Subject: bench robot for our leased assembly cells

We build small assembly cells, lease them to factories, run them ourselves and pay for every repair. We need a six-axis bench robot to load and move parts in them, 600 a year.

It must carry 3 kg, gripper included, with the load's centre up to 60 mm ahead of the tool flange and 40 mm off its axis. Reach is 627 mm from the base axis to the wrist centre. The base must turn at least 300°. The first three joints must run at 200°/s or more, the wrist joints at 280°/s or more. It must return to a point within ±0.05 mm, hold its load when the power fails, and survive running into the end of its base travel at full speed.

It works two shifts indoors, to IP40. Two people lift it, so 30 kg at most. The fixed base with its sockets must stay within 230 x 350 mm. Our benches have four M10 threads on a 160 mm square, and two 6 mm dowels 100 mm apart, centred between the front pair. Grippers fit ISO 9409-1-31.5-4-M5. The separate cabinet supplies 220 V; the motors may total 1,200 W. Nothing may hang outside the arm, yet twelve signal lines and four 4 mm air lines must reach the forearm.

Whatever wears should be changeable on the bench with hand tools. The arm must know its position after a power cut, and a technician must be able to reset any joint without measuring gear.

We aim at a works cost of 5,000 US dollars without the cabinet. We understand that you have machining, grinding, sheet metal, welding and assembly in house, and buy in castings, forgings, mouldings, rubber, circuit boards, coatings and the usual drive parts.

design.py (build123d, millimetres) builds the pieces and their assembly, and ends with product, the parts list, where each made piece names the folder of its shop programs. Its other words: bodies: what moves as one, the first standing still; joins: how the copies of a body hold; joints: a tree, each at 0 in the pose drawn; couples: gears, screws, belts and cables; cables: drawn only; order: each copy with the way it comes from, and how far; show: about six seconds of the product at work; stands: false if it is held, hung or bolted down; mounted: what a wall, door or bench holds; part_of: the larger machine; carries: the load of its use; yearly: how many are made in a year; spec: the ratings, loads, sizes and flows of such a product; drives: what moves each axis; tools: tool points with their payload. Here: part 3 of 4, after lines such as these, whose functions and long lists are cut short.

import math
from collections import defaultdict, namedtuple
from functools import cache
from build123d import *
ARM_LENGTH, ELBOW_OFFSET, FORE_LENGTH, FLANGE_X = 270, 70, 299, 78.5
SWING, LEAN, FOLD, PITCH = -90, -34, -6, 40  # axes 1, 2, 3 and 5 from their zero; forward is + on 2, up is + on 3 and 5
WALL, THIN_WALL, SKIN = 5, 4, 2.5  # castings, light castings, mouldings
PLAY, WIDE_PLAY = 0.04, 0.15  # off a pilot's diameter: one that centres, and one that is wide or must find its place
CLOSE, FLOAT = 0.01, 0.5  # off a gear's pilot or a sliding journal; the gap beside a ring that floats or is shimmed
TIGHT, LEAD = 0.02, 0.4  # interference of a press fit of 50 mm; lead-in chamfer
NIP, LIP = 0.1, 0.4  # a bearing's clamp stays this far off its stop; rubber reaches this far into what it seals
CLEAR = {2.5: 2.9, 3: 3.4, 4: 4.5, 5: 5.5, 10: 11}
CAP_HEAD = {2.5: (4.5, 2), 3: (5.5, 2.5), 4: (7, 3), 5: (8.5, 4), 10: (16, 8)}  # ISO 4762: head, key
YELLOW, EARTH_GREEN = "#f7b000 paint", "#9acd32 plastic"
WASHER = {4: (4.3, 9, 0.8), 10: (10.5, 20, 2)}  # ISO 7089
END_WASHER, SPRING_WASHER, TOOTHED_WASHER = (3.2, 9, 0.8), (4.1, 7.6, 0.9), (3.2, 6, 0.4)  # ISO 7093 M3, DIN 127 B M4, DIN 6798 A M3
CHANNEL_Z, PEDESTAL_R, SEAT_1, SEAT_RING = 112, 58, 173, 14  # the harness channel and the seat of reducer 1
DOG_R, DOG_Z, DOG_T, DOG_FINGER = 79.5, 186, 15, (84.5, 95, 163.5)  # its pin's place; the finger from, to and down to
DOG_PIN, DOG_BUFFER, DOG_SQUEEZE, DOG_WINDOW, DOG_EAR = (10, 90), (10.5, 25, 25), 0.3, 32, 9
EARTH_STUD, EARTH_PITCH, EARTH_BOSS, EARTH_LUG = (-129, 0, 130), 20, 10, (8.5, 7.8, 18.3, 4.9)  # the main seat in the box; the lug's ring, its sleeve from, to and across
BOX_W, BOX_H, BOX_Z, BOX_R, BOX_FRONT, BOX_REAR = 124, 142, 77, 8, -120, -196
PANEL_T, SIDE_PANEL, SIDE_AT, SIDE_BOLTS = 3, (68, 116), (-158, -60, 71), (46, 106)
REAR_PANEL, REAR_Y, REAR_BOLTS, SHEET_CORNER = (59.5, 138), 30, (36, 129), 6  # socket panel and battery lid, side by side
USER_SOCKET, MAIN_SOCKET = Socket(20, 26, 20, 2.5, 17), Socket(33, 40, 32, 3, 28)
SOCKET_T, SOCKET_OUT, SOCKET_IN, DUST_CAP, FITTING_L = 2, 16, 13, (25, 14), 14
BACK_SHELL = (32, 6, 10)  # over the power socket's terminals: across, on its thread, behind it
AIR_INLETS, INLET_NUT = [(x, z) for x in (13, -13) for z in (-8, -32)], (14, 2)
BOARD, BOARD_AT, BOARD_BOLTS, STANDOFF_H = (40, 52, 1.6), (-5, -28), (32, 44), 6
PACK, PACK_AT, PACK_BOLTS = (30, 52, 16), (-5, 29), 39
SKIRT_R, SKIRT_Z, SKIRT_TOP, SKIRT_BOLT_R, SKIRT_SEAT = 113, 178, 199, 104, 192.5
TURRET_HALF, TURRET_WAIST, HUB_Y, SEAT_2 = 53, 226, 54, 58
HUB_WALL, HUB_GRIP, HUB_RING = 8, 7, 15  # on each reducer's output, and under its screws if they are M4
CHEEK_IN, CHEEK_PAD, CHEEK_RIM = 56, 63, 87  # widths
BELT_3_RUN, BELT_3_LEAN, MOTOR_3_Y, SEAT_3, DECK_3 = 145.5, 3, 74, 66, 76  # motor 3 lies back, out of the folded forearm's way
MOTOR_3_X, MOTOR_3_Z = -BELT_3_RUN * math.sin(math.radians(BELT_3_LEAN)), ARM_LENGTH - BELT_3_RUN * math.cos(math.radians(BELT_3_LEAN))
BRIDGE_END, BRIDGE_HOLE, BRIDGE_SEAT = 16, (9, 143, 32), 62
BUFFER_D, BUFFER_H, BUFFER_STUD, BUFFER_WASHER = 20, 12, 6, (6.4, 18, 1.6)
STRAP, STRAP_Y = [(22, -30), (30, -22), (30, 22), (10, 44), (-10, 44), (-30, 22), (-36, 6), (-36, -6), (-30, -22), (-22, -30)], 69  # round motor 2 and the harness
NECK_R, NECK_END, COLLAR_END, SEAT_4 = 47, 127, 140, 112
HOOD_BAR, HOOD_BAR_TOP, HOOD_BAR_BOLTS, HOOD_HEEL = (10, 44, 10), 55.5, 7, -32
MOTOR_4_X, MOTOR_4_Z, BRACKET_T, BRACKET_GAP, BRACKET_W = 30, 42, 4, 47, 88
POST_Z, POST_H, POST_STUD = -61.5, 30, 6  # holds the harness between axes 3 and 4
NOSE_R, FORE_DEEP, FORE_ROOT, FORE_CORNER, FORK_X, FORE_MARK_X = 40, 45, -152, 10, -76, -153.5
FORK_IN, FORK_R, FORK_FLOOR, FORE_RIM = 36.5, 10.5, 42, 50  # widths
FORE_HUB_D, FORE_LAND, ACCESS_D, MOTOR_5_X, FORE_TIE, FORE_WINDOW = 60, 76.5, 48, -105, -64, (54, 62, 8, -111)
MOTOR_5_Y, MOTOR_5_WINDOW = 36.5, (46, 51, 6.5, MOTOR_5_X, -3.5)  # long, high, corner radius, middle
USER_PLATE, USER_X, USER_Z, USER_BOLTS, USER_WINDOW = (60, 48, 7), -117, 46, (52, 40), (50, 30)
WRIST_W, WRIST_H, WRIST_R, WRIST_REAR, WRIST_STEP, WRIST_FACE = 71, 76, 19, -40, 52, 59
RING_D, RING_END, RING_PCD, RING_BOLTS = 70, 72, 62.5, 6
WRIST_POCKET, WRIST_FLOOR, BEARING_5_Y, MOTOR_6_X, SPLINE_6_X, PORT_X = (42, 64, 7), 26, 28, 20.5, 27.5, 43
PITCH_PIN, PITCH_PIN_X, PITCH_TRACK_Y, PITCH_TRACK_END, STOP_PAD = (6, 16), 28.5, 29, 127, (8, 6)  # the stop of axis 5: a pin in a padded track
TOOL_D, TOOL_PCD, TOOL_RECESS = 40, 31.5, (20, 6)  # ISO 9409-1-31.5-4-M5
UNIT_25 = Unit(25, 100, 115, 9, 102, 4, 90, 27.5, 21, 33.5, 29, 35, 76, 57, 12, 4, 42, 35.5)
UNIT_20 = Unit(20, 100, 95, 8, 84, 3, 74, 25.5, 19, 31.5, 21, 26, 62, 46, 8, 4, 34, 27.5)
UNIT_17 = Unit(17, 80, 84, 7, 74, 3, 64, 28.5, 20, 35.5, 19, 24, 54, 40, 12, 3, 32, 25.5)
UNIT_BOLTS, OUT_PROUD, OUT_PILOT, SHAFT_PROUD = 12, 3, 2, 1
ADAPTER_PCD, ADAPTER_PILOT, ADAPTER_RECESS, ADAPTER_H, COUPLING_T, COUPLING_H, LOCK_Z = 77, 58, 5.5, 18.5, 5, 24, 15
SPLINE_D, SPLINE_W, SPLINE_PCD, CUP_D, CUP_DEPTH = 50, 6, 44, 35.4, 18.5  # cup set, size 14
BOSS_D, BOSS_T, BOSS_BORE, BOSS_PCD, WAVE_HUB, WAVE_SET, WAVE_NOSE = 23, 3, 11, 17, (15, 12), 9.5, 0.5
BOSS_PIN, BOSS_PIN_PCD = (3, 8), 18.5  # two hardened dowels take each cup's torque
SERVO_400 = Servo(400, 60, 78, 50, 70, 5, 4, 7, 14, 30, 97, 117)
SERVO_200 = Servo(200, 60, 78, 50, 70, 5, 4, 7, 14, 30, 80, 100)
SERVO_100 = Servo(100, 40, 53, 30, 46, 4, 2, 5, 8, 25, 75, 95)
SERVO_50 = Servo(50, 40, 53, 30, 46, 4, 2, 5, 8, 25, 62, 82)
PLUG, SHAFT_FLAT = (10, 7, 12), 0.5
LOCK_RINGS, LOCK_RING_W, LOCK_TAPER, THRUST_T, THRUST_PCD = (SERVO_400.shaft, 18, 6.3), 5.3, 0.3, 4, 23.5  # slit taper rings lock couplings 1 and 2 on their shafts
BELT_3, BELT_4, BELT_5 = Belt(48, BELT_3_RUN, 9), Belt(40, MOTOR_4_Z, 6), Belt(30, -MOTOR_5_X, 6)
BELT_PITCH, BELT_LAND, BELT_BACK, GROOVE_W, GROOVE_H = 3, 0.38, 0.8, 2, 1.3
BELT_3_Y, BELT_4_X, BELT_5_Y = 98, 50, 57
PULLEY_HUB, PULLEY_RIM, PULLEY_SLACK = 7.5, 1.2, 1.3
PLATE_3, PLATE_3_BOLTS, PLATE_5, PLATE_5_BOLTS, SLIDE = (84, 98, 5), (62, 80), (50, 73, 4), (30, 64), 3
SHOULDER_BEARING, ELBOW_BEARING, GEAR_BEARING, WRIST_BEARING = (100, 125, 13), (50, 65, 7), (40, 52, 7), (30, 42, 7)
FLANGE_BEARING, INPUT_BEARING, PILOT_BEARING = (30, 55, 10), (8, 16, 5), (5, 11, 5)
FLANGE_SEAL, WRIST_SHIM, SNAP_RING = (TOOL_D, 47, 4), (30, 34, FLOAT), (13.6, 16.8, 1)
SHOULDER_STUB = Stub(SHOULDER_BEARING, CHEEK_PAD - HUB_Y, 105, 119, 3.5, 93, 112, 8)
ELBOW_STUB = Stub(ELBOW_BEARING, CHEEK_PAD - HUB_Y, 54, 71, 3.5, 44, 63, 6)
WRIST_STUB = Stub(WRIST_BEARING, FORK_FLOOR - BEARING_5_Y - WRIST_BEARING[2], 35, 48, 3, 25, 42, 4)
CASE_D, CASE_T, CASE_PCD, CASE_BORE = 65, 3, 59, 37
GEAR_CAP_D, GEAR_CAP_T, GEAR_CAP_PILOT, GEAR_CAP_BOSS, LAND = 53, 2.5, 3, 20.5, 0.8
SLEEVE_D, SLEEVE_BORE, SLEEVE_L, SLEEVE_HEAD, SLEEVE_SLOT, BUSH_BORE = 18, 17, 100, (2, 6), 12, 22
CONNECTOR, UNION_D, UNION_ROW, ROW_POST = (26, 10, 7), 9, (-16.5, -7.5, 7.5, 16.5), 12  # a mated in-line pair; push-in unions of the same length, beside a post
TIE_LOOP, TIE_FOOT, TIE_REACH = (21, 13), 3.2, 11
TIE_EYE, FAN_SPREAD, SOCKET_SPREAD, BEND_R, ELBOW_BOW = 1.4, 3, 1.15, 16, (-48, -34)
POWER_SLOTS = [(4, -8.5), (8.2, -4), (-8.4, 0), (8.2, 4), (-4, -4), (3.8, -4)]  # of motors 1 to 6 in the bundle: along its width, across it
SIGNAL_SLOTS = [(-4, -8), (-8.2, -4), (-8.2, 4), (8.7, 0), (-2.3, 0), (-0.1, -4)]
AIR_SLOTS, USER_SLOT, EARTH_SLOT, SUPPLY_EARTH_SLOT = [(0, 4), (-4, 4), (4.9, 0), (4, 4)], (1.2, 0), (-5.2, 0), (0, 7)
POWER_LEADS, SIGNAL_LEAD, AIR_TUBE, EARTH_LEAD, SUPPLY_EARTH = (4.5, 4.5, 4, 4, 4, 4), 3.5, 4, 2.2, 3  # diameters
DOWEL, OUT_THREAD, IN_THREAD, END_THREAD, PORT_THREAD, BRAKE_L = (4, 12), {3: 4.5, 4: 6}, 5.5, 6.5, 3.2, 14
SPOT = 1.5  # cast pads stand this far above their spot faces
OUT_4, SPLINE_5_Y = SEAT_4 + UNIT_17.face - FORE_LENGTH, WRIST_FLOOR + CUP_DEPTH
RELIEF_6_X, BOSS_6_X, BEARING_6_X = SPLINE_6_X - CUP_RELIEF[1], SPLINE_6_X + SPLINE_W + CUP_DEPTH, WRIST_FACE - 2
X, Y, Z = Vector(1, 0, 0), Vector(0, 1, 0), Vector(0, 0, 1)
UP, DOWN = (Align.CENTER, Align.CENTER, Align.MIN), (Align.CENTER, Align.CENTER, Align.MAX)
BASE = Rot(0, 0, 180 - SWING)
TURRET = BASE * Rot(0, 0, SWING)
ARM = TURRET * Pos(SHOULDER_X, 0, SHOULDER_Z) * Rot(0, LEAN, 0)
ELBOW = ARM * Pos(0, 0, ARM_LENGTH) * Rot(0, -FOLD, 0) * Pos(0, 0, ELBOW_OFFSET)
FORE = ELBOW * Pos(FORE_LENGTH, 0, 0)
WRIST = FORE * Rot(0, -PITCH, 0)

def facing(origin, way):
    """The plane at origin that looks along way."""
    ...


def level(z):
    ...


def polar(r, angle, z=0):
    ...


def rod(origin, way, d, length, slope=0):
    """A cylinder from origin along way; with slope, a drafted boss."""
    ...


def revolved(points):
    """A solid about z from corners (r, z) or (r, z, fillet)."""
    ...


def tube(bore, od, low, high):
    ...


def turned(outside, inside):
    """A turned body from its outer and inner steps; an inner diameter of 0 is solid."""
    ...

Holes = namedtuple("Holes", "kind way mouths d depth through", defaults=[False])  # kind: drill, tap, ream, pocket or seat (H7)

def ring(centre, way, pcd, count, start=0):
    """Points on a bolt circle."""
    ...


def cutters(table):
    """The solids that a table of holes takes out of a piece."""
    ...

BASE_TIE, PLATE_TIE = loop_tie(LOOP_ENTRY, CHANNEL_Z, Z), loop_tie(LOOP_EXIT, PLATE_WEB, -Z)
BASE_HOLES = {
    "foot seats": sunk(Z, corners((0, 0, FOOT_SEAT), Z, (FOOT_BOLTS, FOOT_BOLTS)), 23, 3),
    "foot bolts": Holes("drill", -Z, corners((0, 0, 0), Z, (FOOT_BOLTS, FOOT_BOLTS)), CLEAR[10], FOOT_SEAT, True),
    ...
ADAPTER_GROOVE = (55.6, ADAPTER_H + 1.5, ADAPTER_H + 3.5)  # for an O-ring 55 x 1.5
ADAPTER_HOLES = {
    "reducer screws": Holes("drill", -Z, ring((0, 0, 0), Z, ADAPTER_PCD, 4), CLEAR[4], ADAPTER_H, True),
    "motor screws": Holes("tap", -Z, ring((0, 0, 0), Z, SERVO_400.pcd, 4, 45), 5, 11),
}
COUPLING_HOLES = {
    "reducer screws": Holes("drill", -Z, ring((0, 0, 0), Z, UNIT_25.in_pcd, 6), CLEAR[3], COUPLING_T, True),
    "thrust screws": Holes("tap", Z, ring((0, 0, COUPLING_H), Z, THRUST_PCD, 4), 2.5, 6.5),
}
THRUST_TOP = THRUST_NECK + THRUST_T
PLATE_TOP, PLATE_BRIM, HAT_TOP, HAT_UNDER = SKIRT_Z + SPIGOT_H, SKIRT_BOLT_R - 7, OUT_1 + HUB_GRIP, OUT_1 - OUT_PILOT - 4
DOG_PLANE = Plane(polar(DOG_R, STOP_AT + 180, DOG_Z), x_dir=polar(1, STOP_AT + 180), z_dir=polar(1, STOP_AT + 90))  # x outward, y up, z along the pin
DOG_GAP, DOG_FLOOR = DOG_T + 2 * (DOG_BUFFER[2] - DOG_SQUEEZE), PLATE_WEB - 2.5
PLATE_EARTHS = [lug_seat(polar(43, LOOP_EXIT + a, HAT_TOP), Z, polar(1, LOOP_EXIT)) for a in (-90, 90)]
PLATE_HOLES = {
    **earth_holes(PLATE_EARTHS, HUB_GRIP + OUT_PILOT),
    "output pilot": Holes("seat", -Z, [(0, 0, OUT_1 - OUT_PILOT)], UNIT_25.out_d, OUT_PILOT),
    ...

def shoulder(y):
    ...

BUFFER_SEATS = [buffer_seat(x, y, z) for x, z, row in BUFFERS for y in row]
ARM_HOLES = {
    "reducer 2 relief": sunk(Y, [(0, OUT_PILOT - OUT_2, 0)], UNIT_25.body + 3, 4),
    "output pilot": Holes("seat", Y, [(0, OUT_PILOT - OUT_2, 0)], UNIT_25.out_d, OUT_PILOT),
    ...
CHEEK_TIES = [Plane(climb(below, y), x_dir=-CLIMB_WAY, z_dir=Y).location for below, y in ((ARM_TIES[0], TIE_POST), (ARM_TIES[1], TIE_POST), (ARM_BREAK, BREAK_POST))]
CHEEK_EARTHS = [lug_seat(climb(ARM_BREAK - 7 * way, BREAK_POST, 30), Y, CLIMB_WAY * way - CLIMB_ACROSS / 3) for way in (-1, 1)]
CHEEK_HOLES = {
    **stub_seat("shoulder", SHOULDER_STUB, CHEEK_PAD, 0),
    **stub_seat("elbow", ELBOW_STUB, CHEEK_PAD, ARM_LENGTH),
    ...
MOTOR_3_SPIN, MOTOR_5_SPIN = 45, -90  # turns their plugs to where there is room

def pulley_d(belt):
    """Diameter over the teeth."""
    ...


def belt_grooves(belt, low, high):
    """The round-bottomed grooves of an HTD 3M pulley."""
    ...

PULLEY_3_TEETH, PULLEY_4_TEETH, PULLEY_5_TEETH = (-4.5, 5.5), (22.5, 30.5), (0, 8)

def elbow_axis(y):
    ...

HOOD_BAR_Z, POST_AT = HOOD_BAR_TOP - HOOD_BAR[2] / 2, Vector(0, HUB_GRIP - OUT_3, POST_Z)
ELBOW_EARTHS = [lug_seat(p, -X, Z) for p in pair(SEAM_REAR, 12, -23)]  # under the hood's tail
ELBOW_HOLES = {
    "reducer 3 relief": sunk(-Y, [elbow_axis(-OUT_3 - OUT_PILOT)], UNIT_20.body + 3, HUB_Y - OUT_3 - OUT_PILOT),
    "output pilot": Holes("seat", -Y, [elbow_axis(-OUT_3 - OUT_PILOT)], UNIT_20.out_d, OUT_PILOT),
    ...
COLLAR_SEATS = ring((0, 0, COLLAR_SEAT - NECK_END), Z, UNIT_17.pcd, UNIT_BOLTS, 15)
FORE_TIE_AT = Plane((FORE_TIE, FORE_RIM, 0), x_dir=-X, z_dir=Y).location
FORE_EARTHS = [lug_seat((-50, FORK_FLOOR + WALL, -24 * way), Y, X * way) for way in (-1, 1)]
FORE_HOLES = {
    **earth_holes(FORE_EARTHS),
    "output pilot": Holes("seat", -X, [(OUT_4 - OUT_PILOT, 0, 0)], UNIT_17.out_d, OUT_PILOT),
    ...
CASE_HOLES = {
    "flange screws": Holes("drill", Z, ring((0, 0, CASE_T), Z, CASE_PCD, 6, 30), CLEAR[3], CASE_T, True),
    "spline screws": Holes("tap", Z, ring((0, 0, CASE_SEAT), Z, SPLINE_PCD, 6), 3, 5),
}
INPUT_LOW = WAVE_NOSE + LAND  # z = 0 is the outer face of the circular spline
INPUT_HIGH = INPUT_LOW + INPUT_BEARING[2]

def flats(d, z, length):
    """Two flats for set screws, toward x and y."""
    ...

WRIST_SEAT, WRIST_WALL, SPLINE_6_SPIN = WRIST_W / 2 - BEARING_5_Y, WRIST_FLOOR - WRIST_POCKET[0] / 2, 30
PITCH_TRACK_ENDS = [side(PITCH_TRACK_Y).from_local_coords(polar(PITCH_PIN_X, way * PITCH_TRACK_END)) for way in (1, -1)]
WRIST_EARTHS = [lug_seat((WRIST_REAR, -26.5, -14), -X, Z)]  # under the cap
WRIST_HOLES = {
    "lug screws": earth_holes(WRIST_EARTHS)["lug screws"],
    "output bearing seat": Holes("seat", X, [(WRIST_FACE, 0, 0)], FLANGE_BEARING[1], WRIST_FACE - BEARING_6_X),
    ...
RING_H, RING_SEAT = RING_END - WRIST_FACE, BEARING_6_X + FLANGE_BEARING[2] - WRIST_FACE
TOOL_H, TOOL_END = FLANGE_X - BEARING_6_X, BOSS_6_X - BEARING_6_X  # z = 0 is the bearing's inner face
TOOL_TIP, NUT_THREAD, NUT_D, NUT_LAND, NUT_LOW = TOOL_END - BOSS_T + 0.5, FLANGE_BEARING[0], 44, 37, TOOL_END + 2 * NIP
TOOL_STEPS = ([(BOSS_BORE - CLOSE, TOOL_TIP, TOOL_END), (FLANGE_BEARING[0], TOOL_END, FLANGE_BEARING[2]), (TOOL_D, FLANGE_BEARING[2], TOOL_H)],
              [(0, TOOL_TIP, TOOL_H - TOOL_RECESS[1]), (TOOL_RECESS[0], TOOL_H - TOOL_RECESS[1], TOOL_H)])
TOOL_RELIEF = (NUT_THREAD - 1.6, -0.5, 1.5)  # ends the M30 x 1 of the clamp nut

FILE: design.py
TOOL_HOLES = {
    "tool screws": Holes("tap", Z, ring((0, 0, TOOL_H), Z, TOOL_PCD, 4, 45), 5, 8),
    "tool pin": Holes("ream", Z, [(0, TOOL_PCD / 2, TOOL_H)], 5, 7),
    "flexspline screws": Holes("tap", -Z, ring((0, 0, TOOL_END), Z, BOSS_PCD, 6), 3, 8),
    "flexspline pins": Holes("ream", -Z, ring((0, 0, TOOL_END), Z, BOSS_PIN_PCD, 2, 90), BOSS_PIN[0] - TIGHT, BOSS_PIN[1] - BOSS_T),
}


def make_tool_flange():
    """Reaches through its bearing; the flexspline is screwed and pinned to its solid end."""
    with BuildPart() as flange:
        add(turned(*TOOL_STEPS))
        add(tube(TOOL_RELIEF[0], NUT_THREAD, *TOOL_RELIEF[1:]), mode=Mode.SUBTRACT)
        add(cutters(TOOL_HOLES), mode=Mode.SUBTRACT)
    return flange.part


NUT_STEPS = ([(NUT_D, NUT_LOW, -FLOAT), (NUT_LAND, -FLOAT, 0)], [(NUT_THREAD, NUT_LOW, 0)])
NUT_HOLES = {"spanner holes": Holes("drill", -Z, ring((0, 0, NUT_LOW), Z, NUT_LAND, 4), 3, -NUT_LOW, True)}


def make_clamp_nut():
    """Clamps the inner ring of the output bearing to the tool flange."""
    with BuildPart() as nut:
        add(turned(*NUT_STEPS))
        add(cutters(NUT_HOLES), mode=Mode.SUBTRACT)
    return nut.part


# ================================================================ bought parts
def make_screw(d, length, button=False):
    """ISO 4762, or ISO 7380 with a button head."""
    head, key = CAP_HEAD[d]
    crown = [(0.95 * d, 0), (0.95 * d, 0.1 * d), (0.75 * d, 0.35 * d), (0.4 * d, 0.55 * d)] if button else [(head / 2, 0), (head / 2, 0.9 * d), (0.45 * head, d)]
    with BuildPart() as screw:
        add(revolved([(0, -length), (0.38 * d, -length), (d / 2, 0.12 * d - length), (d / 2, 0), *crown, (0, crown[-1][1])]))
        with BuildSketch(level(crown[-1][1])):
            RegularPolygon((0.64 * d if button else key) / 2, 6, major_radius=False)
        extrude(amount=-0.55 * crown[-1][1], mode=Mode.SUBTRACT)
    return screw.part


def make_set_screw(d, length):
    with BuildPart() as screw:
        add(revolved([(0, -length), (0.38 * d, -length), (d / 2, 0.12 * d - length), (d / 2, 0), (0, 0)]))
        with BuildSketch():
            RegularPolygon(d / 4, 6, major_radius=False)
        extrude(amount=-0.4 * d, mode=Mode.SUBTRACT)
    return screw.part


def make_washer(size):
    return tube(*size[:2], 0, size[2])


def make_earth_lug():
    ring_d, start, end, sleeve = EARTH_LUG
    with BuildPart() as lug:
        with BuildSketch():
            Circle(ring_d / 2)
            Rectangle(start + 1, 3.4, align=(Align.MIN, Align.CENTER))
            Circle(WASHER[4][0] / 2, mode=Mode.SUBTRACT)
        extrude(amount=WASHER[4][2])
        add(rod((start, 0, sleeve / 2 + NIP), X, sleeve, end - start))
    return lug.part


def make_dowel(d, length):
    return turned([(d, 0, length)], [(0, 0, length)])


def make_snap_ring():
    with BuildPart() as part:
        add(make_washer(SNAP_RING))
        Box(SNAP_RING[1], 4, SNAP_RING[2], align=(Align.MIN, Align.CENTER, Align.MIN), mode=Mode.SUBTRACT)
    return part.part


def make_shaft_seal(shaft, od, width):
    """Its lip points down, toward the grease."""
    r, out = shaft / 2, (od + NIP) / 2
    return revolved([(out, LEAD), (out, width), (r + 0.6, width), (r - LIP / 2, 1), (r + 0.4, 0.4), (r + 1.4, width - 1), (out - 1, width - 1), (out - 1, 0), (out - LEAD, 0)])


def make_o_ring(bore, cord):
    with BuildPart() as seal:
        Torus((bore + cord) / 2, cord / 2)
    return seal.part


def race_d(bearing):
    return bearing[0] + (0.42 if bearing == FLANGE_BEARING else 0.32) * (bearing[1] - bearing[0])


def raceway(bearing, play):
    """The band in which the rolling parts reach into the inner ring."""
    d, od, width = bearing
    return tube(race_d(bearing) - (od - d) / 10 + play, race_d(bearing) + 1, width / 3 + play / 2, 2 * width / 3 - play / 2)


def make_inner_ring(bearing):
    with BuildPart() as part:
        add(tube(bearing[0], race_d(bearing), 0, bearing[2]))
        add(raceway(bearing, 0), mode=Mode.SUBTRACT)
    return part.part


def make_outer_ring(bearing):
    """With the rolling parts and the seals."""
    with BuildPart() as part:
        add(turned([(bearing[1], 0, bearing[2])], [(race_d(bearing) + NIP, 0, bearing[2])]))
        add(raceway(bearing, NIP))
    return part.part

def make_unit_housing(u):
    """Circular spline, bearing outer ring and input cover of a strain wave unit; its flange seats on z = 0."""
    top, gear = u.face - OUT_PROUD, 2.54 * u.size
    with BuildPart() as case:
        add(turned([(u.body - PLAY, -u.depth, 0), (u.od, 0, u.flange), (u.body, u.flange, top)], [(u.shaft + PLAY, -u.depth, top)]))
        add([tube(0, gear + 0.4, 10 - u.depth, 2), tube(0, u.out_d + 0.06, 2, top)], mode=Mode.SUBTRACT)
        with PolarLocations(u.pcd / 2, UNIT_BOLTS):
            Cylinder(u.bolt / 2 + 0.25, u.flange, align=UP, mode=Mode.SUBTRACT)
        if u is UNIT_25:
            with Locations((0, 0, -u.depth)):
                Cylinder(ADAPTER_PILOT / 2, ADAPTER_RECESS, align=UP, mode=Mode.SUBTRACT)
                with PolarLocations(ADAPTER_PCD / 2, 4):
                    Cylinder(2, 8, align=UP, mode=Mode.SUBTRACT)
    return case.part


def make_unit_output(u):
    """Output flange and flexspline."""
    gear = 2.54 * u.size
    with BuildPart() as output:
        add(turned([(u.out_d - PLAY, 2.1, u.face)], [(u.shaft + 1, 2.1, u.face)]))
        add(tube(gear - 1.6, gear, 11 - u.depth, 3))
        with Locations((0, 0, u.face)):
            with PolarLocations(u.out_pcd / 2, u.out_count):
                Hole(u.out_bolt / 2, OUT_THREAD[u.out_bolt])
    return output.part


def make_unit_input(u):
    """Hollow input shaft and wave generator."""
    with BuildPart() as shaft:
        collar = ADAPTER_RECESS * (u is UNIT_25) - u.depth - PLAY
        add(turned([(u.in_d - PLAY, -u.end, collar), (u.shaft, collar, u.face + SHAFT_PROUD)], [(u.bore, -u.end, u.face + SHAFT_PROUD)]))
        add(tube(u.shaft, 2.54 * u.size - 2, 10 + PLAY - u.depth, 19 - u.depth))
        with Locations((0, 0, -u.end)):
            with PolarLocations(u.in_pcd / 2, 6):
                Cylinder(1.5, IN_THREAD, align=UP, mode=Mode.SUBTRACT)
    return shaft.part


def make_circular_spline():
    with BuildPart() as spline:
        add(turned([(SPLINE_D - CLOSE, 0, SPLINE_W)], [(CUP_D + 0.2, 0, SPLINE_W)]))
        with PolarLocations(SPLINE_PCD / 2, 6):
            Hole(CLEAR[3] / 2)
    return spline.part


def make_flexspline():
    r, low = CUP_D / 2, -CUP_DEPTH
    with BuildPart() as cup:
        add(revolved([(BOSS_BORE / 2, low), (BOSS_D / 2, low), (BOSS_D / 2, low + 0.6), (r - 0.2, low + 0.6, 1.5), (r - 0.2, -0.5), (r, 0), (r, SPLINE_W), (r - 0.7, SPLINE_W),
                      (r - 0.7, low + 1.1, 1), (BOSS_D / 2, low + 1.1), (BOSS_D / 2, low + BOSS_T), (BOSS_BORE / 2, low + BOSS_T)]))
        with PolarLocations(BOSS_PCD / 2, 6):
            Hole(CLEAR[3] / 2)
        with PolarLocations(BOSS_PIN_PCD / 2, 2, 90):
            Hole(BOSS_PIN[0] / 2)
    return cup.part


def make_wave_generator():  # the Oldham coupling between hub and cam is drawn solid
    """Its hub points into the cup."""
    bore, r, top = SERVO_50.shaft / 2, CUP_D / 2 - 0.8, SPLINE_W - 0.3
    with BuildPart() as plug:
        add(revolved([(bore, -WAVE_HUB[1]), (WAVE_HUB[0] / 2, -WAVE_HUB[1]), (WAVE_HUB[0] / 2, 0), (r, 0), (r, top), (r - 1.3, top), (r - 1.3, top - 1), (r - 3.3, top - 1), (r - 3.3, top),
                      (bore + 1.2, top), (bore + 1.2, SPLINE_W + WAVE_NOSE), (bore, SPLINE_W + WAVE_NOSE)]))
        add([rod((0, 0, -WAVE_SET), way, 3, WAVE_HUB[0]) for way in (X, Y)], mode=Mode.SUBTRACT)
    return plug.part


def plug_at(s, encoder):
    """The middle of a servo's power or encoder plug."""
    return Vector(s.side / 2 + PLUG[1] / 2, PLUG[0] / (-2 if encoder else 2), 10 - s.length if encoder else 8 - s.case)


def plug(s, encoder):
    sink = 8 if encoder else 1
    with BuildPart() as body:
        with Locations(plug_at(s, encoder) - X * (sink / 2)):
            Box(PLUG[1] + sink, PLUG[0], PLUG[2])
        chamfer(faces().sort_by(Axis.X)[-1].edges().filter_by(Axis.Z), 1.5)  # keys it
    return body.part


def make_servo_stator(s):
    """Flange, winding and case; the flange's face is z = 0, the shaft points up."""
    with BuildPart() as case:
        with BuildSketch():
            Rectangle(s.side, s.side)
            Circle(s.corner / 2, mode=Mode.INTERSECT)
        extrude(amount=-s.case)
        Cylinder((s.pilot - CLOSE) / 2, 2.5, align=UP)
        with Locations((0, 0, -s.flange)):
            with PolarLocations(s.pcd / 2 + 2, 4, 45):
                Cylinder(CAP_HEAD[s.bolt][0] / 2 + 2.5, s.case, align=DOWN, mode=Mode.SUBTRACT)
        with PolarLocations(s.pcd / 2, s.bolts, 45):
            Hole(CLEAR[s.bolt] / 2)
        Hole(s.shaft / 2 + 0.05)
        add([tube(0, s.side / 2 + 1, BRAKE_L + 6 - s.case, -10), tube(0, 0.75 * s.side, -s.case, BRAKE_L + 3 - s.case)], mode=Mode.SUBTRACT)
        add(plug(s, False))
    return case.part


def make_servo_rotor(s):
    """Shaft, magnets, brake disc and encoder disc."""
    with BuildPart() as rotor:
        add(turned([(s.shaft, -s.case - 10, s.reach)], [(0, -s.case - 10, s.reach)]))
        add([tube(0, s.side / 2, BRAKE_L + 6.1 - s.case, -10.1), tube(0, 0.7 * s.side, BRAKE_L + 0.2 - s.case, BRAKE_L + 2 - s.case), tube(0, 0.6 * s.side, -s.case - 9, -s.case - 8)])
        if s is not SERVO_400:
            add(flats(s.shaft, s.reach / 2 + 3, s.reach - 6), mode=Mode.SUBTRACT)
        if s is SERVO_50:
            add(rod(Z * s.reach, -Z, 3, END_THREAD), mode=Mode.SUBTRACT)
    return rotor.part


def make_servo_brake(s):
    return tube(s.shaft + 3, 0.75 * s.side, -s.case, BRAKE_L - s.case)


def make_servo_encoder(s):
    r = min(s.side / 2 - 2.5, 25)
    with BuildPart() as cap:
        add(revolved([(0, -s.length), (r, -s.length, 3), (r, -s.case), (0.6 * s.side / 2 + 1, -s.case), (0.6 * s.side / 2 + 1, -s.case - 11), (0, -s.case - 11)]))
        add(plug(s, True))
        add(tube(0, 0.6 * s.side + 2, -s.case - 11, -s.case), mode=Mode.SUBTRACT)
    return cap.part


def make_lock_ring(outer):
    """One of a pair of slit rings that meet on a cone; the outer one lies below."""
    bore, od, high = LOCK_RINGS
    r, ends = (od / 2, (0, LOCK_RING_W)) if outer else (bore / 2, (high, high - LOCK_RING_W))
    with BuildPart() as part:
        add(revolved([(r, z) for z in ends] + [((bore + od) / 4 + LOCK_TAPER * (z - high / 2), z) for z in ends[::-1]]))
        Box(od, 1, high, align=(Align.MIN, Align.CENTER, Align.MIN), mode=Mode.SUBTRACT)
    return part.part


def hub_d(servo):
    return servo.shaft + 12


def make_motor_pulley(belt, servo):
    """z = 0 is the middle of the belt, the hub lies below."""
    half, d = (belt.width + PULLEY_SLACK) / 2, pulley_d(belt)
    with BuildPart() as pulley:
        Cylinder(d / 2, 2 * half)
        add(belt_grooves(belt, -half, half), mode=Mode.SUBTRACT)
        add([tube(0, d + 4, half, half + PULLEY_RIM), tube(0, d + 4, -half - PULLEY_RIM, -half), tube(0, hub_d(servo), -half - PULLEY_RIM - PULLEY_HUB, -half)])
        Hole(servo.shaft / 2)
        add([rod((0, 0, hub_z(belt)), way, 4, d) for way in (X, Y)], mode=Mode.SUBTRACT)
    return pulley.part


def hub_z(belt):
    return -(belt.width + PULLEY_SLACK + PULLEY_HUB) / 2 - PULLEY_RIM


def make_belt(belt):
    """Round two equal pulleys, at the origin and at x = centres."""
    r, run = belt.teeth * BELT_PITCH / (2 * math.pi), belt.centres
    half = run + math.pi * r

    def point(s, depth):
        t = s % half
        p = Vector(t, r - depth) if t < run else X * run + polar(r - depth, 90 - math.degrees((t - run) / r))
        return p if s < half else X * run - p

    tooth = [(-1, BELT_LAND), (-0.45, BELT_LAND + 1.1), (0.45, BELT_LAND + 1.1), (1, BELT_LAND)]
    with BuildPart() as part:
        with BuildSketch():
            with Locations((run / 2, 0)):
                SlotCenterToCenter(run, 2 * (r + BELT_BACK))
            add(Face(Wire.make_polygon([point((k + 0.5) * BELT_PITCH + u, depth) for k in range(round(2 * half / BELT_PITCH)) for u, depth in tooth][::-1])), mode=Mode.SUBTRACT)
        extrude(amount=belt.width / 2, both=True)
    return part.part


def make_socket(socket, pins):
    """A round flanged panel socket with its contacts and key."""
    well = socket.barrel / 2 - 2
    with BuildPart() as body:
        with BuildSketch():
            RectangleRounded(socket.flange, socket.flange, 3)
            with GridLocations(socket.bolts, socket.bolts, 2, 2):
                Circle(CLEAR[socket.bolt] / 2, mode=Mode.SUBTRACT)
        extrude(amount=SOCKET_T)
        Cylinder(socket.barrel / 2, SOCKET_OUT, align=UP)
        Cylinder(socket.rear / 2, SOCKET_IN, align=DOWN)
        with BuildSketch(level(SOCKET_OUT)):
            Circle(well)
            for share, count in zip((0.72, 0.33), pins):
                with PolarLocations(share * well, count, 180 / count):
                    Circle(0.6, mode=Mode.SUBTRACT)
            with Locations((well, 0)):
                Rectangle(2, 2, mode=Mode.SUBTRACT)
        extrude(amount=-9, mode=Mode.SUBTRACT)
    return body.part


def contact(slot, encoder=False):
    """Where a lead leaves its socket, from the socket's middle."""
    u, v = (SOCKET_SPREAD * k for k in slot)
    return Vector(v, u) if encoder else Vector(u, -v)


def make_back_shell():
    """Closes the terminals off; each lead passes a hole of its own in the grommet."""
    d, grip, deep = BACK_SHELL
    with BuildPart() as part:
        add(revolved([(0, -deep), (d / 2, -deep, 2), (d / 2, grip), (MAIN_SOCKET.rear / 2, grip), (MAIN_SOCKET.rear / 2, 2 - deep), (0, 2 - deep)]))
        for slot, lead in zip(POWER_SLOTS + [SUPPLY_EARTH_SLOT], (*POWER_LEADS, SUPPLY_EARTH)):
            add(rod(contact(slot), -Z, lead + NIP, deep), mode=Mode.SUBTRACT)
    return part.part


def make_connector():  # plug and socket as one body
    with BuildPart() as mated:
        Box(*CONNECTOR)
        chamfer(edges().filter_by(Axis.X), 1)
    return mated.part


def make_air_union():
    return Rot(0, 90, 0) * tube(2.5, UNION_D, -CONNECTOR[0] / 2, CONNECTOR[0] / 2)


def make_dust_cap():
    with BuildPart() as cap:
        add(revolved([(0, 0), (USER_SOCKET.barrel / 2, 0), (USER_SOCKET.barrel / 2, 3 - DUST_CAP[1]), (DUST_CAP[0] / 2, 3 - DUST_CAP[1]), (DUST_CAP[0] / 2, 3, 0.8), (0, 3)]))
        add(tube(DUST_CAP[0] - 1, DUST_CAP[0], -3, -2), mode=Mode.SUBTRACT)
    return cap.part


def make_air_inlet():
    with BuildPart() as fitting:
        with BuildSketch():
            RegularPolygon(7.5, 6, major_radius=False)
        extrude(amount=4)
        Cylinder(5, 8, align=UP)
        Cylinder(6, FITTING_L, align=DOWN)
        Hole(2)
    return fitting.part


def make_inlet_nut():
    with BuildPart() as nut:
        with BuildSketch():
            RegularPolygon(INLET_NUT[0] / 2, 6, major_radius=False, rotation=30)
        extrude(amount=INLET_NUT[1])
        Hole(6)
    return nut.part


def make_air_fitting():
    with BuildPart() as fitting:
        Cylinder(4, FITTING_L, align=UP)
        Cylinder(2.5, PORT_THREAD, align=DOWN)
        Hole(1.25)
    return fitting.part


def make_standoff(height, stud):
    with BuildPart() as post:
        with BuildSketch():
            RegularPolygon(2.75, 6, major_radius=False)
        extrude(amount=height)
        Cylinder(1.5, stud, align=DOWN)
        with Locations((0, 0, height)):
            Hole(1.5, min(height - 1, POST_STUD))
    return post.part


def make_battery_pack():
    with BuildPart() as pack:
        Box(*PACK, align=UP)
        fillet(faces().sort_by(Axis.Z)[-1].edges().filter_by(Axis.Y), 7)
        with BuildSketch():
            SlotCenterToCenter(PACK_BOLTS, 8)
            with PolarLocations(PACK_BOLTS / 2, 2):
                Circle(CLEAR[3] / 2, mode=Mode.SUBTRACT)
        extrude(amount=PANEL_T)
    return pack.part


def make_tie(loop):
    """A cable tie with a screw eye; the bundle runs along x."""
    with BuildPart() as tie:
        with BuildSketch(Plane.YZ):
            with Locations((0, TIE_FOOT + loop[1] / 2)):
                RectangleRounded(loop[0] + 2, loop[1] + 2, 2.5)
                RectangleRounded(*loop, 1.5, mode=Mode.SUBTRACT)
        extrude(amount=2.4, both=True)
        with BuildSketch():
            with Locations((TIE_REACH / 2, 0)):
                SlotCenterToCenter(TIE_REACH, 9)
        extrude(amount=TIE_FOOT)
        with Locations((TIE_REACH, 0, TIE_FOOT)):
            CounterBoreHole(CLEAR[3] / 2, 3.3, TIE_FOOT - TIE_EYE)
    return tie.part


def make_buffer():
    return revolved([(0, -BUFFER_STUD), (3, -BUFFER_STUD), (3, 0), (BUFFER_D / 2, 0), (BUFFER_D / 2, BUFFER_H, 2), (0, BUFFER_H)])


def make_stop_pad():
    return revolved([(0, 0), (STOP_PAD[0] / 2, 0), (STOP_PAD[0] / 2, STOP_PAD[1], 1), (0, STOP_PAD[1])])


def make_motor_strap():  # without its ratchet head
    with BuildPart() as strap:
        with BuildSketch():
            Polygon(*STRAP, align=None)
            offset(amount=1.2)
            Polygon(*STRAP, align=None, mode=Mode.SUBTRACT)
        extrude(amount=1.8, both=True)
    return strap.part


def make_sleeve_tie():  # without its ratchet head
    return tube(SLEEVE_D, SLEEVE_D + 2, 0, 2.5)


def make_blind_grommet():
    r = ACCESS_D / 2
    return revolved([(0, 1.5), (r + 1.5, 1.5, 1), (r + 1.5, 0), (r, 0), (r, -WALL), (r + 0.6, -WALL), (r - 0.5, -WALL - 2), (r - 2, -WALL - 2), (r - 2, 0), (0, 0)])


# ================================================================ fitting: where each copy sits, on which body, and when it goes in
# Cap screws of the drives are class 12.9. Every screw in metal takes medium thread locker, which also seals the through threads of gears 5 and 6.
PLACES, BODIES, JOINS, SCREWS = defaultdict(list), defaultdict(list), [], {}


def seat(frame, origin, way, spin=0):
    """A place in a link's frame, with its z along way."""
    return frame * facing(origin, way).location * Rot(0, 0, spin)


def along(frame, way=Z):
    return [round(v, 6) for v in (frame * Pos(way)).position - frame.position]


def point(frame, p=(0, 0, 0)):
    return [round(v, 4) for v in (frame * Pos(p)).position]


def put(at, way, travel, *pieces):
    """A step of the order: each (piece, body) goes to each place in at, coming from way as the first place sees it."""
    places, names = at if isinstance(at, list) else [at], []
    for piece, body in pieces:
        for place in places:
            PLACES[piece].append(place)
            names.append(f"{piece}-{len(PLACES[piece])}")
            BODIES[body].append(names[-1])
    return {"put": names, "from": along(places[0], way), "travel": travel}


def screws(body, frame, points, way, grip, d, length, button=False, coat=""):
    """A step that drives screws into threads at points, through grip of other pieces."""
    name = f"{coat} {'button ' * button}screw".strip().capitalize() + f" M{d}x{length}"
    SCREWS[name] = {"bought": f"{'ISO7380' if button else 'ISO4762'} M{d}x{length}", "finish": {"": "blackened steel", "painted": YELLOW, "bright": "zinc steel"}[coat]}
    return put([seat(frame, Vector(p) + way * grip, way) for p in points], Z, length + 5, (name, body))


def screws_in(body, frame, holes, grip, length, button=False, coat=""):
    return screws(body, frame, holes.mouths, holes.way, grip, holes.d, length, button, coat)


def pins_in(piece, host, body, frame, holes, depth=None):
    """A step that presses pins into the host's reamed holes."""
    step = put([seat(frame, Vector(p) - holes.way * (depth or holes.depth), holes.way) for p in holes.mouths], Z, (depth or holes.depth) + 15, (piece, body))
    join("press", *((pin, host) for pin in step["put"]))
    return step


def washered(body, frame, holes, grip, length):
    washers = put([seat(frame, Vector(p) + holes.way * grip, holes.way) for p in holes.mouths], Z, 10, ("Washer M4", body))
    return [washers, screws_in(body, frame, holes, grip + WASHER[4][2], length)]


def set_screws(body, at, z, shaft, d, length):
    return [put(seat(at, Z * z + way * (shaft / 2 - SHAFT_FLAT + length), way), Z, 10, (f"Set screw M{d}x{length}", body)) for way in (X, Y)]


def aside(name, frame, way, travel, *steps):
    """A group that is built on the bench, and the step that brings it in."""
    return [{"group": name, "steps": list(steps)}, {"put": ["@" + name], "from": along(frame, way), "travel": travel}]


def join(kind, *pairs):
    JOINS.extend([a if "-" in a else a + "-1", b if "-" in b else b + "-1", kind] for a, b in pairs)


def servo(s, at, case, rotor, way, travel, rotor_spin=0):
    step = put(at, way, travel, *((f"Servo {s.watts} W {part}", case) for part in ("stator", "brake", "encoder")))
    step["put"] += put(at * Rot(0, 0, rotor_spin), way, travel, (f"Servo {s.watts} W rotor", rotor))["put"]
    return step


def servo_screws(s, at, body, length):
    return screws(body, at, ring((0, 0, 0), Z, s.pcd, s.bolts, 45), -Z, s.flange, s.bolt, length)


def unit(u, at, case, output, shaft, case_spin=0, output_spin=0, input_spin=0):
    step = put(at * Rot(0, 0, case_spin), Z, 60, (f"Reducer {u.size} housing", case))
    step["put"] += put(at * Rot(0, 0, output_spin), Z, 60, (f"Reducer {u.size} output", output))["put"]
    step["put"] += put(at * Rot(0, 0, input_spin), Z, 60, (f"Reducer {u.size} input", shaft))["put"]
    return step


def flange_screws(u, at, body, length):
    return screws(body, at, ring((0, 0, 0), Z, u.pcd, UNIT_BOLTS), Z, u.flange, u.bolt, length)


def output_screws(u, at, body):
    return screws(body, at, ring(Z * u.face, Z, u.out_pcd, u.out_count), Z, HUB_GRIP if u.out_bolt == 4 else HUB_WALL, u.out_bolt, 12)


def input_screws(u, at, body, grip, length):
    return screws(body, at, ring(Z * -u.end, Z, u.in_pcd, 6), -Z, grip, 3, length)


def bearing(name, at, outer, inner, way=Z):
    return put(at, way, 30, (f"{name} outer ring", outer), (f"{name} inner ring", inner))


def tie(body, at, piece="Harness tie"):
    return [put(at, Z, 70, (piece, body)), screws(body, at, [X * TIE_REACH], Z, TIE_EYE, 3, 6, True)]


def earthed(body, frame, seats, length=8):
    """A lug, a spring washer and a screw of its own on each seat."""
    places = [frame * at.location for at in seats]
    return [put(places, Z, 20, ("Earth lug", body)),
            put([at * Pos(0, 0, WASHER[4][2]) for at in places], Z, 20, ("Spring washer", body)),
            screws(body, frame, [at.origin for at in seats], seats[0].z_dir, WASHER[4][2] + SPRING_WASHER[2], 4, length)]


def panel_screws(holes, grip):
    """Toothed washers bite through the panel's paint, and earth it."""
    washers = put([seat(BASE, Vector(p) + holes.way * grip, holes.way) for p in holes.mouths], Z, 10, ("Toothed washer", "base"))
    return [washers, screws_in("base", BASE, holes, grip + TOOTHED_WASHER[2], 8, True)]


def tied_row(body, piece, members):
    """The harness's plugs, each (piece, place), slide side by side into a tie, which is then drawn tight."""
    steps = [put(place, X, CONNECTOR[0] / 2 + 4, (name, body)) for name, place in members]
    join("tie", *((piece, step["put"][0]) for step in steps))
    return steps


def direct_drive(n, at, case, output, posed):
    """Axis 1 or 2: servo, adapter and coupling on a size 25 unit."""
    u, rotor = UNIT_25, f"rotor {n}"
    motor, hub = (at * Pos(0, 0, -z) * Rot(0, 0, 180) for z in (u.depth + ADAPTER_H, u.end + COUPLING_T))
    join("clamp", (f"Inner lock ring-{n}", f"Servo 400 W rotor-{n}"), (f"Outer lock ring-{n}", f"Coupling-{n}"))
    return [*aside(f"drive {n}", at, Z, 200,
                   unit(u, at, case, output, rotor, output_spin=posed),
                   put(hub, -Z, 40, ("Coupling", rotor)),
                   input_screws(u, at, rotor, COUPLING_T, 10),
                   *aside(f"adapter {n}", at, -Z, 40,
                          put(motor, Z, 10, ("Motor adapter", case)),
                          put(motor * Pos(0, 0, sum(ADAPTER_GROOVE[1:]) / 2), Z, 10, ("Adapter seal", case))),
                   screws(case, motor, ADAPTER_HOLES["reducer screws"].mouths, -Z, 0, 4, 25),
                   servo(SERVO_400, motor, case, rotor, -Z, 50),
                   servo_screws(SERVO_400, motor, case, 16),
                   put(hub * Pos(0, 0, LOCK_Z), Z, 60, ("Outer lock ring", rotor), ("Inner lock ring", rotor)),  # through the reducer's bore
                   put(hub, Z, 60, ("Thrust ring", rotor)),
                   screws_in(rotor, hub, COUPLING_HOLES["thrust screws"], THRUST_TOP - COUPLING_H, 10)),
            flange_screws(u, at, case, 16)]


def motor_pulley(n, at, belt, s):
    """The pulley slides on with its set screws over the shaft's flats."""
    return aside(f"pulley {n}", at, Z, 50, put(at, Z, 10, (f"Motor pulley {n}", f"rotor {n}")), *set_screws(f"rotor {n}", at, hub_z(belt), s.shaft, 4, 6))


def in_place(how, at, piece):
    return {"put": put(at, Z, 0, piece)["put"], "in_place": how}


def belt_on(n, at, body):
    return in_place("wound", at, (f"Belt {n}", body))  # the endless belt is flexed over its pulleys, with the motor slid in


def stop_dog():
    """Dog and buffers are squeezed into their window, and the pin is pressed through them."""
    at, buffer = TURRET * DOG_PLANE.location, ("Dog buffer", "turret")
    return [put([at * Pos(0, 0, z) for z in (-DOG_GAP / 2, DOG_GAP / 2 - DOG_BUFFER[2])], Y, 40, buffer),
            put(at * Pos(0, 0, -DOG_T / 2), Y, 50, ("Stop dog", "turret")),
            pins_in("Dog pin", "Swing plate", "turret", TURRET, PLATE_HOLES["dog pin"], DOG_PIN[1] + 1)]


def fit_base_and_turret():
    drive_1, drive_2 = seat(BASE, Z * SEAT_1, Z), seat(TURRET, shoulder(-SEAT_2), -Y)
    join("press", ("Shoulder bearing outer ring", "Turret"), ("Swing seal", "Base"))
    return [
        put(BASE, Z, 10, ("Base", "base")),
        *washered("base", BASE, BASE_HOLES["earth screw"], 0, 8),
        put(BASE, Z, 30, ("Swing seal", "base")),
        *tie("base", BASE * BASE_TIE),
        *direct_drive(1, drive_1, "base", "turret", SWING),
        *aside("swing plate", TURRET, Z, 50, put(TURRET, Z, 10, ("Swing plate", "turret")), *stop_dog(), *tie("turret", TURRET * PLATE_TIE)),
        output_screws(UNIT_25, drive_1, "turret"),
        *earthed("turret", TURRET, PLATE_EARTHS),
        pins_in("Dowel", "Swing plate", "turret", TURRET, PLATE_HOLES["turret dowel"]),
        put(TURRET, Z, 50, ("Turret", "turret")),
        screws_in("turret", TURRET, PLATE_HOLES["turret screws"], SKIRT_SEAT - PLATE_TOP, 20),
        *direct_drive(2, drive_2, "turret", "upper arm", -LEAN),
        bearing("Shoulder bearing", seat(TURRET, shoulder(HUB_Y - SHOULDER_BEARING[2]), Y), "turret", "upper arm"),
    ]


# The forearm's harness unplugs here, and draws out through the elbow stub and the loop of belt 4.
UNION_TIE = ARM * CHEEK_TIES[2]
CONNECTOR_TIE = UNION_TIE * Pos(0, 0, TIE_EYE + ROW_POST)
ARM_UNIONS = {slot: ("Air union", UNION_TIE * Pos(0, y, TIE_FOOT + UNION_D / 2)) for y, slot in zip(UNION_ROW, sorted(AIR_SLOTS))}
ARM_PLUGS = {slot: (f"{'Power' if slot in POWER_SLOTS else 'Signal'} connector", CONNECTOR_TIE * Pos(0, k * CONNECTOR[2], TIE_FOOT + CONNECTOR[1] / 2) * Rot(90, 0, 0))
             for k, slot in enumerate((SIGNAL_SLOTS[4], POWER_SLOTS[4], SIGNAL_SLOTS[5], USER_SLOT, POWER_SLOTS[5]), -2)}
# Motor 6 goes in with short leads on it, tucked into the wrist's bearing; they are drawn out through the stub and plugged in here.
FORE_PLUGS = [(f"{kind} connector", FORE * FORE_TIE_AT * Pos(0, way * CONNECTOR[1] / 2, TIE_FOOT + CONNECTOR[2] / 2)) for kind, way in (("Power", 1), ("Signal", -1))]


def buffers():
    """A washer under the far one of the widest pair makes up for the bridge's draft."""
    seats = [ARM * at.location for at in BUFFER_SEATS]
    washer = put(seats[1], Z, 10, ("Buffer washer", "upper arm"))
    seats[1] *= Pos(0, 0, BUFFER_WASHER[2])
    return [washer, *(put(at, Z, 15, ("Buffer", "upper arm")) for at in seats)]


def fit_upper_arm():
    arm = "upper arm"
    output_2, drive_3 = seat(ARM, (0, -SEAT_2, 0), -Y), seat(ARM, (0, -SEAT_3, ARM_LENGTH), Y)
    plate = seat(ARM, (MOTOR_3_X, -MOTOR_3_Y, MOTOR_3_Z), -Y)
    motor, input_3 = plate * Rot(0, 0, MOTOR_3_SPIN), drive_3 * Rot(0, 0, BELT_3_LEAN)
    in_mesh = 180 / BELT_3.teeth - BELT_3_LEAN
    join("press", ("Elbow bearing outer ring", "Elbow housing"))
    join("tie", ("Motor strap", "Servo 400 W stator-2"))
    return [
        *aside("driven cheek", ARM, -Y, 160,
               put(ARM, Z, 10, ("Upper arm", arm)),
               *buffers(),
               unit(UNIT_20, drive_3, arm, "elbow", "input 3", output_spin=-FOLD, input_spin=BELT_3_LEAN),
               flange_screws(UNIT_20, drive_3, arm, 16)),
        output_screws(UNIT_25, output_2, arm),
        put(seat(input_3, Z * -UNIT_20.end, -Z), Z, 20, ("Reducer pulley 3", "input 3")),
        input_screws(UNIT_20, input_3, "input 3", PULLEY_3_TEETH[1], 10),
        *aside("motor 3", ARM, -Y, 130,
               servo(SERVO_200, motor, arm, "rotor 3", Z, 10, rotor_spin=in_mesh),
               put(plate, Z, 40, ("Motor plate 3", arm)),
               servo_screws(SERVO_200, motor, arm, 12),
               *motor_pulley(3, motor * Pos(0, 0, BELT_3_Y - MOTOR_3_Y) * Rot(0, 0, in_mesh), BELT_3, SERVO_200)),
        belt_on(3, seat(ARM, (0, -BELT_3_Y, ARM_LENGTH), -Y, -90 - BELT_3_LEAN), arm),
        *washered(arm, ARM, ARM_HOLES["motor plate screws"], PLATE_3[2], 16),
        put(ELBOW, Y, 130, ("Elbow housing", "elbow")),
        output_screws(UNIT_20, seat(ELBOW, elbow_axis(-SEAT_3), Y), "elbow"),
        put(seat(ELBOW, POST_AT, Y), Z, 110, ("Harness post", "elbow")),
        *tie("elbow", seat(ELBOW, POST_AT + Y * POST_H + Z * TIE_REACH, Y, 90)),
        bearing("Elbow bearing", seat(ELBOW, elbow_axis(HUB_Y - ELBOW_BEARING[2]), Y), "elbow", arm),
        *earthed("elbow", ELBOW, ELBOW_EARTHS),
        pins_in("Dowel", "Upper arm", arm, ARM, ARM_HOLES["cheek dowels"]),
        put(ARM, Y, 70, ("Support cheek", arm)),
        screws_in(arm, ARM, ARM_HOLES["cheek screws"], BRIDGE_SEAT - CHEEK_IN, 16),
        put(seat(ARM, (0, CHEEK_PAD, 0), Y), Z, 80, ("Shoulder stub", arm)),
        screws_in(arm, ARM, CHEEK_HOLES["shoulder stub screws"], SHOULDER_STUB.flange, 10),
        put(seat(ARM, (0, CHEEK_PAD, ARM_LENGTH), Y), Z, 50, ("Elbow stub", arm)),
        screws_in(arm, ARM, CHEEK_HOLES["elbow stub screws"], ELBOW_STUB.flange, 10),
        *(step for at in CHEEK_TIES[:2] for step in tie(arm, ARM * at)),
        *earthed(arm, ARM, CHEEK_EARTHS),
        put(UNION_TIE, Z, 30, ("Union tie", arm)),
        put(UNION_TIE * Pos(TIE_REACH, 0, TIE_EYE), Z, 30, ("Connector post", arm)),
        *tied_row(arm, "Union tie", ARM_UNIONS.values()),
        *tie(arm, CONNECTOR_TIE, "Connector tie"),
        *tied_row(arm, "Connector tie", ARM_PLUGS.values()),
        in_place("tied", seat(TURRET, shoulder(STRAP_Y), -Y), ("Motor strap", "turret")),
    ]


def fit_elbow_and_forearm():
    drive_4, motor, collar = seat(ELBOW, X * SEAT_4, X), seat(ELBOW, (MOTOR_4_X, 0, MOTOR_4_Z), X), seat(ELBOW, X * NECK_END, X)
    join("press", ("Roll seal", "Roll collar"))
    join("glue", ("Cable sleeve", "Forearm"))
    join("snap", ("Blind grommet", "Forearm"))
    join("tie", ("Sleeve tie", "Cable sleeve"))
    return [
        *aside("reducer 4", ELBOW, X, 100,
               unit(UNIT_17, drive_4, "elbow", "forearm", "input 4", case_spin=15),
               put(seat(drive_4, Z * -UNIT_17.end, -Z), Z, 20, ("Reducer pulley 4", "input 4")),
               input_screws(UNIT_17, drive_4, "input 4", PULLEY_4_TEETH[1], 35)),
        put(collar, Z, 30, ("Roll collar", "elbow")),
        screws("elbow", collar, COLLAR_SEATS, Z, 0, 3, 20),
        put(seat(ELBOW, X * COLLAR_END, X), Z, 20, ("Roll seal", "elbow")),
        put(ELBOW, Z, 30, ("Hood bar", "elbow")),
        screws_in("elbow", ELBOW, ELBOW_HOLES["hood bar screws"], HOOD_BAR[0], 16),
        *aside("motor 4", ELBOW, Z, 60,
               servo(SERVO_100, motor, "elbow", "rotor 4", Z, 10, rotor_spin=45),
               put(ELBOW, X, 40, ("Motor bracket", "elbow")),
               servo_screws(SERVO_100, motor, "elbow", 10),
               *motor_pulley(4, seat(ELBOW, (BELT_4_X, 0, MOTOR_4_Z), X, 45), BELT_4, SERVO_100)),
        belt_on(4, seat(ELBOW, X * BELT_4_X, X, 90), "elbow"),  # the forearm's harness is led through its loop, then plugged in
        *washered("elbow", ELBOW, ELBOW_HOLES["bracket screws"], BRACKET_T, 10),
        put(FORE, X, 30, ("Forearm", "forearm")),
        output_screws(UNIT_17, drive_4, "forearm"),
        put(seat(FORE, X * (OUT_4 + HUB_WALL), X), Z, 310, ("Cable sleeve", "forearm")),
        in_place("tied", seat(FORE, X * (OUT_4 + HUB_WALL + SLEEVE_HEAD[0]), X), ("Sleeve tie", "forearm")),
        put(seat(FORE, X * FORK_X, X), Z, 130, ("Blind grommet", "forearm")),
    ]

def fit_wrist():
    motor, gear, flange = seat(WRIST, X * MOTOR_6_X, X), seat(WRIST, X * (SPLINE_6_X + SPLINE_W), -X), seat(WRIST, X * BEARING_6_X, X)
    join("press", *((f"{name} bearing outer ring", "Wrist housing") for name in ("Gear", "Wrist", "Pilot")))
    join("press", ("Flange seal", "Output ring"))
    join("glue", ("Stop pad-1", "Wrist housing"), ("Stop pad-2", "Wrist housing"))
    return aside(
        "wrist", FORE, X, 130,
        put(WRIST, Z, 10, ("Wrist housing", "wrist")),
        servo(SERVO_50, motor, "wrist", "rotor 6", -Z, 100, rotor_spin=-90),
        servo_screws(SERVO_50, motor, "wrist", 10),
        put(gear * Rot(0, 0, SPLINE_6_SPIN), -Z, 40, ("Circular spline 6", "wrist")),
        screws_in("wrist", WRIST, WRIST_HOLES["spline screws"], SPLINE_W, 12),
        put(gear, -Z, 40, ("Wave generator 6", "rotor 6")),
        *set_screws("rotor 6", gear, -WAVE_SET, SERVO_50.shaft, 3, 4),
        put(motor * Pos(0, 0, SERVO_50.reach), Z, 20, ("End washer", "rotor 6")),
        screws("rotor 6", motor, [Z * SERVO_50.reach], Z, END_WASHER[2], 3, 6, True),
        put(seat(WRIST, *WRIST_HOLES["side port"].mouths, Y), Z, 15, ("Grease plug", "wrist")),
        screws_in("wrist", WRIST, WRIST_HOLES["lower port"], 0, 6, coat="painted"),
        screws_in("wrist", WRIST, WRIST_HOLES["earth screw"], 0, 6),
        *aside("output", WRIST, X, 50,
               put(flange, Z, 10, ("Tool flange", "flange")),
               bearing("Output bearing", flange, "wrist", "flange", -Z),
               put(flange, -Z, 10, ("Clamp nut", "flange")),
               pins_in("Flexspline pin", "Tool flange", "flange", flange, TOOL_HOLES["flexspline pins"]),
               put(gear, Z, 10, ("Flexspline 6", "flange")),
               screws_in("flange", flange, TOOL_HOLES["flexspline screws"], BOSS_T, 10)),
        *aside("output ring", WRIST, X, 40,
               put(seat(WRIST, X * WRIST_FACE, X), Z, 10, ("Output ring", "wrist")),
               put(seat(WRIST, X * (RING_END - FLANGE_SEAL[2]), X), Z, 10, ("Flange seal", "wrist"))),
        screws_in("wrist", WRIST, WRIST_HOLES["ring screws"], RING_H, 20, coat="bright"),
        pins_in("Flexspline pin", "Wrist housing", "wrist", WRIST, WRIST_HOLES["flexspline pins"]),
        put([seat(WRIST, p, Y) for p in PITCH_TRACK_ENDS], Z, 10, ("Stop pad", "wrist")),
        bearing("Pilot bearing", seat(WRIST, Y * (PILOT_BEARING[2] / 2 - WRIST_FLOOR), -Y), "wrist", "input 5"),
        bearing("Gear bearing", seat(WRIST, Y * -BEARING_5_Y, -Y), "wrist", "forearm"),
        bearing("Wrist bearing", seat(WRIST, Y * BEARING_5_Y, Y), "wrist", "forearm"),
        *earthed("wrist", WRIST, WRIST_EARTHS),
        put(WRIST, -X, 40, ("Wrist cap", "wrist")),
        screws_in("wrist", WRIST, WRIST_HOLES["cap screws"], SKIN, 8, True, "painted"))


def fit_drive_5():
    fore = "forearm"
    case, gear, plate = seat(FORE, Y * -FORK_FLOOR, -Y), seat(FORE, Y * -SPLINE_5_Y, -Y), seat(FORE, (MOTOR_5_X, -MOTOR_5_Y, 0), -Y)
    motor, cap, stub = plate * Rot(0, 0, MOTOR_5_SPIN), gear * Pos(0, 0, SPLINE_W), seat(FORE, Y * FORK_FLOOR, Y)
    join("press", ("Input bearing inner ring", "Input shaft"), ("Reducer pulley 5", "Input shaft"))
    join("snap", ("Lead bush", "Wrist stub"), ("Snap ring", "Gear cap"))
    return [
        put(case, Z, 40, ("Gear case", fore)),
        screws_in(fore, FORE, FORE_HOLES["gear case screws"], CASE_T, 8),
        *aside("wrist stub", stub, Z, 40,  # the shim is picked to the measured gap, so that the wrist has no end play
               put(stub, Z, 10, ("Wrist stub", fore)),
               put(stub * Pos(0, 0, -WRIST_STUB.neck), -Z, 15, ("Wrist shim", fore))),
        screws_in(fore, FORE, FORE_HOLES["wrist stub screws"], WRIST_STUB.flange, 8),
        put(seat(FORE, Y * (FORK_FLOOR + WRIST_STUB.flange), Y), Z, 30, ("Lead bush", fore)),
        pins_in("Pitch stop pin", "Forearm", fore, FORE, FORE_HOLES["stop pin"], FORK_FLOOR + SPOT - PITCH_TRACK_Y - FLOAT),
        put(seat(WRIST, Y * -SPLINE_5_Y, -Y), Z, 40, ("Flexspline 5", "wrist")),
        screws_in("wrist", WRIST, WRIST_HOLES["flexspline screws"], BOSS_T, 8),
        put(gear, Z, 20, ("Circular spline 5", fore)),
        *aside("input 5", gear, Z, 50,
               put(cap, Z, 10, ("Gear cap", fore)),
               *aside("input shaft", cap, Z, 50,
                      put(cap, Z, 10, ("Input shaft", "input 5")),
                      bearing("Input bearing", cap * Pos(0, 0, INPUT_LOW), fore, "input 5")),
               put(cap * Pos(0, 0, INPUT_HIGH), Z, 10, ("Snap ring", fore)),
               put(cap, Z, 20, ("Reducer pulley 5", "input 5")),
               put(gear, -Z, 40, ("Wave generator 5", "input 5")),
               *set_screws("input 5", gear, -WAVE_SET, INPUT_BEARING[0], 3, 4)),
        screws_in(fore, case, CASE_HOLES["spline screws"], SPLINE_W + GEAR_CAP_T, 12),
        *aside("motor 5", plate, Z, 110,
               servo(SERVO_50, motor, fore, "rotor 5", Z, 10, rotor_spin=-MOTOR_5_SPIN),
               put(plate, Z, 40, ("Motor plate 5", fore)),
               servo_screws(SERVO_50, motor, fore, 10),
               *motor_pulley(5, plate * Pos(0, 0, BELT_5_Y - MOTOR_5_Y), BELT_5, SERVO_50)),
        belt_on(5, seat(FORE, Y * -BELT_5_Y, -Y, 180), fore),
        screws_in(fore, FORE, FORE_HOLES["motor plate screws"], PLATE_5[2], 8),
        *earthed(fore, FORE, FORE_EARTHS),
        *tie(fore, FORE * FORE_TIE_AT, "Lead tie"),
        *tied_row(fore, "Lead tie", FORE_PLUGS),
    ]


USER_FRAME, SIDE_FRAME = seat(FORE, (USER_X, 0, USER_Z), Z), seat(BASE, SIDE_AT, -Y)
REAR_FRAME, LID_FRAME = (seat(BASE, (BOX_REAR, y, BOX_Z), -X, 180) for y in (REAR_Y, -REAR_Y))
BOARD_FRAME, PACK_FRAME = seat(LID_FRAME, (*BOARD_AT, -STANDOFF_H), -Z, 180), seat(LID_FRAME, (*PACK_AT, 0), -Z)


def under_turret(piece, z):
    """A step for each foot bolt: the piece comes in from the side, then drops into place."""
    return [{"put": put(seat(BASE, p + Z * z, Z), Z, 0, (piece, "base"))["put"], "path": [[0, 0, 40], point(BASE, Y * (2 * p.Y))]} for p in BASE_HOLES["foot bolts"].mouths]
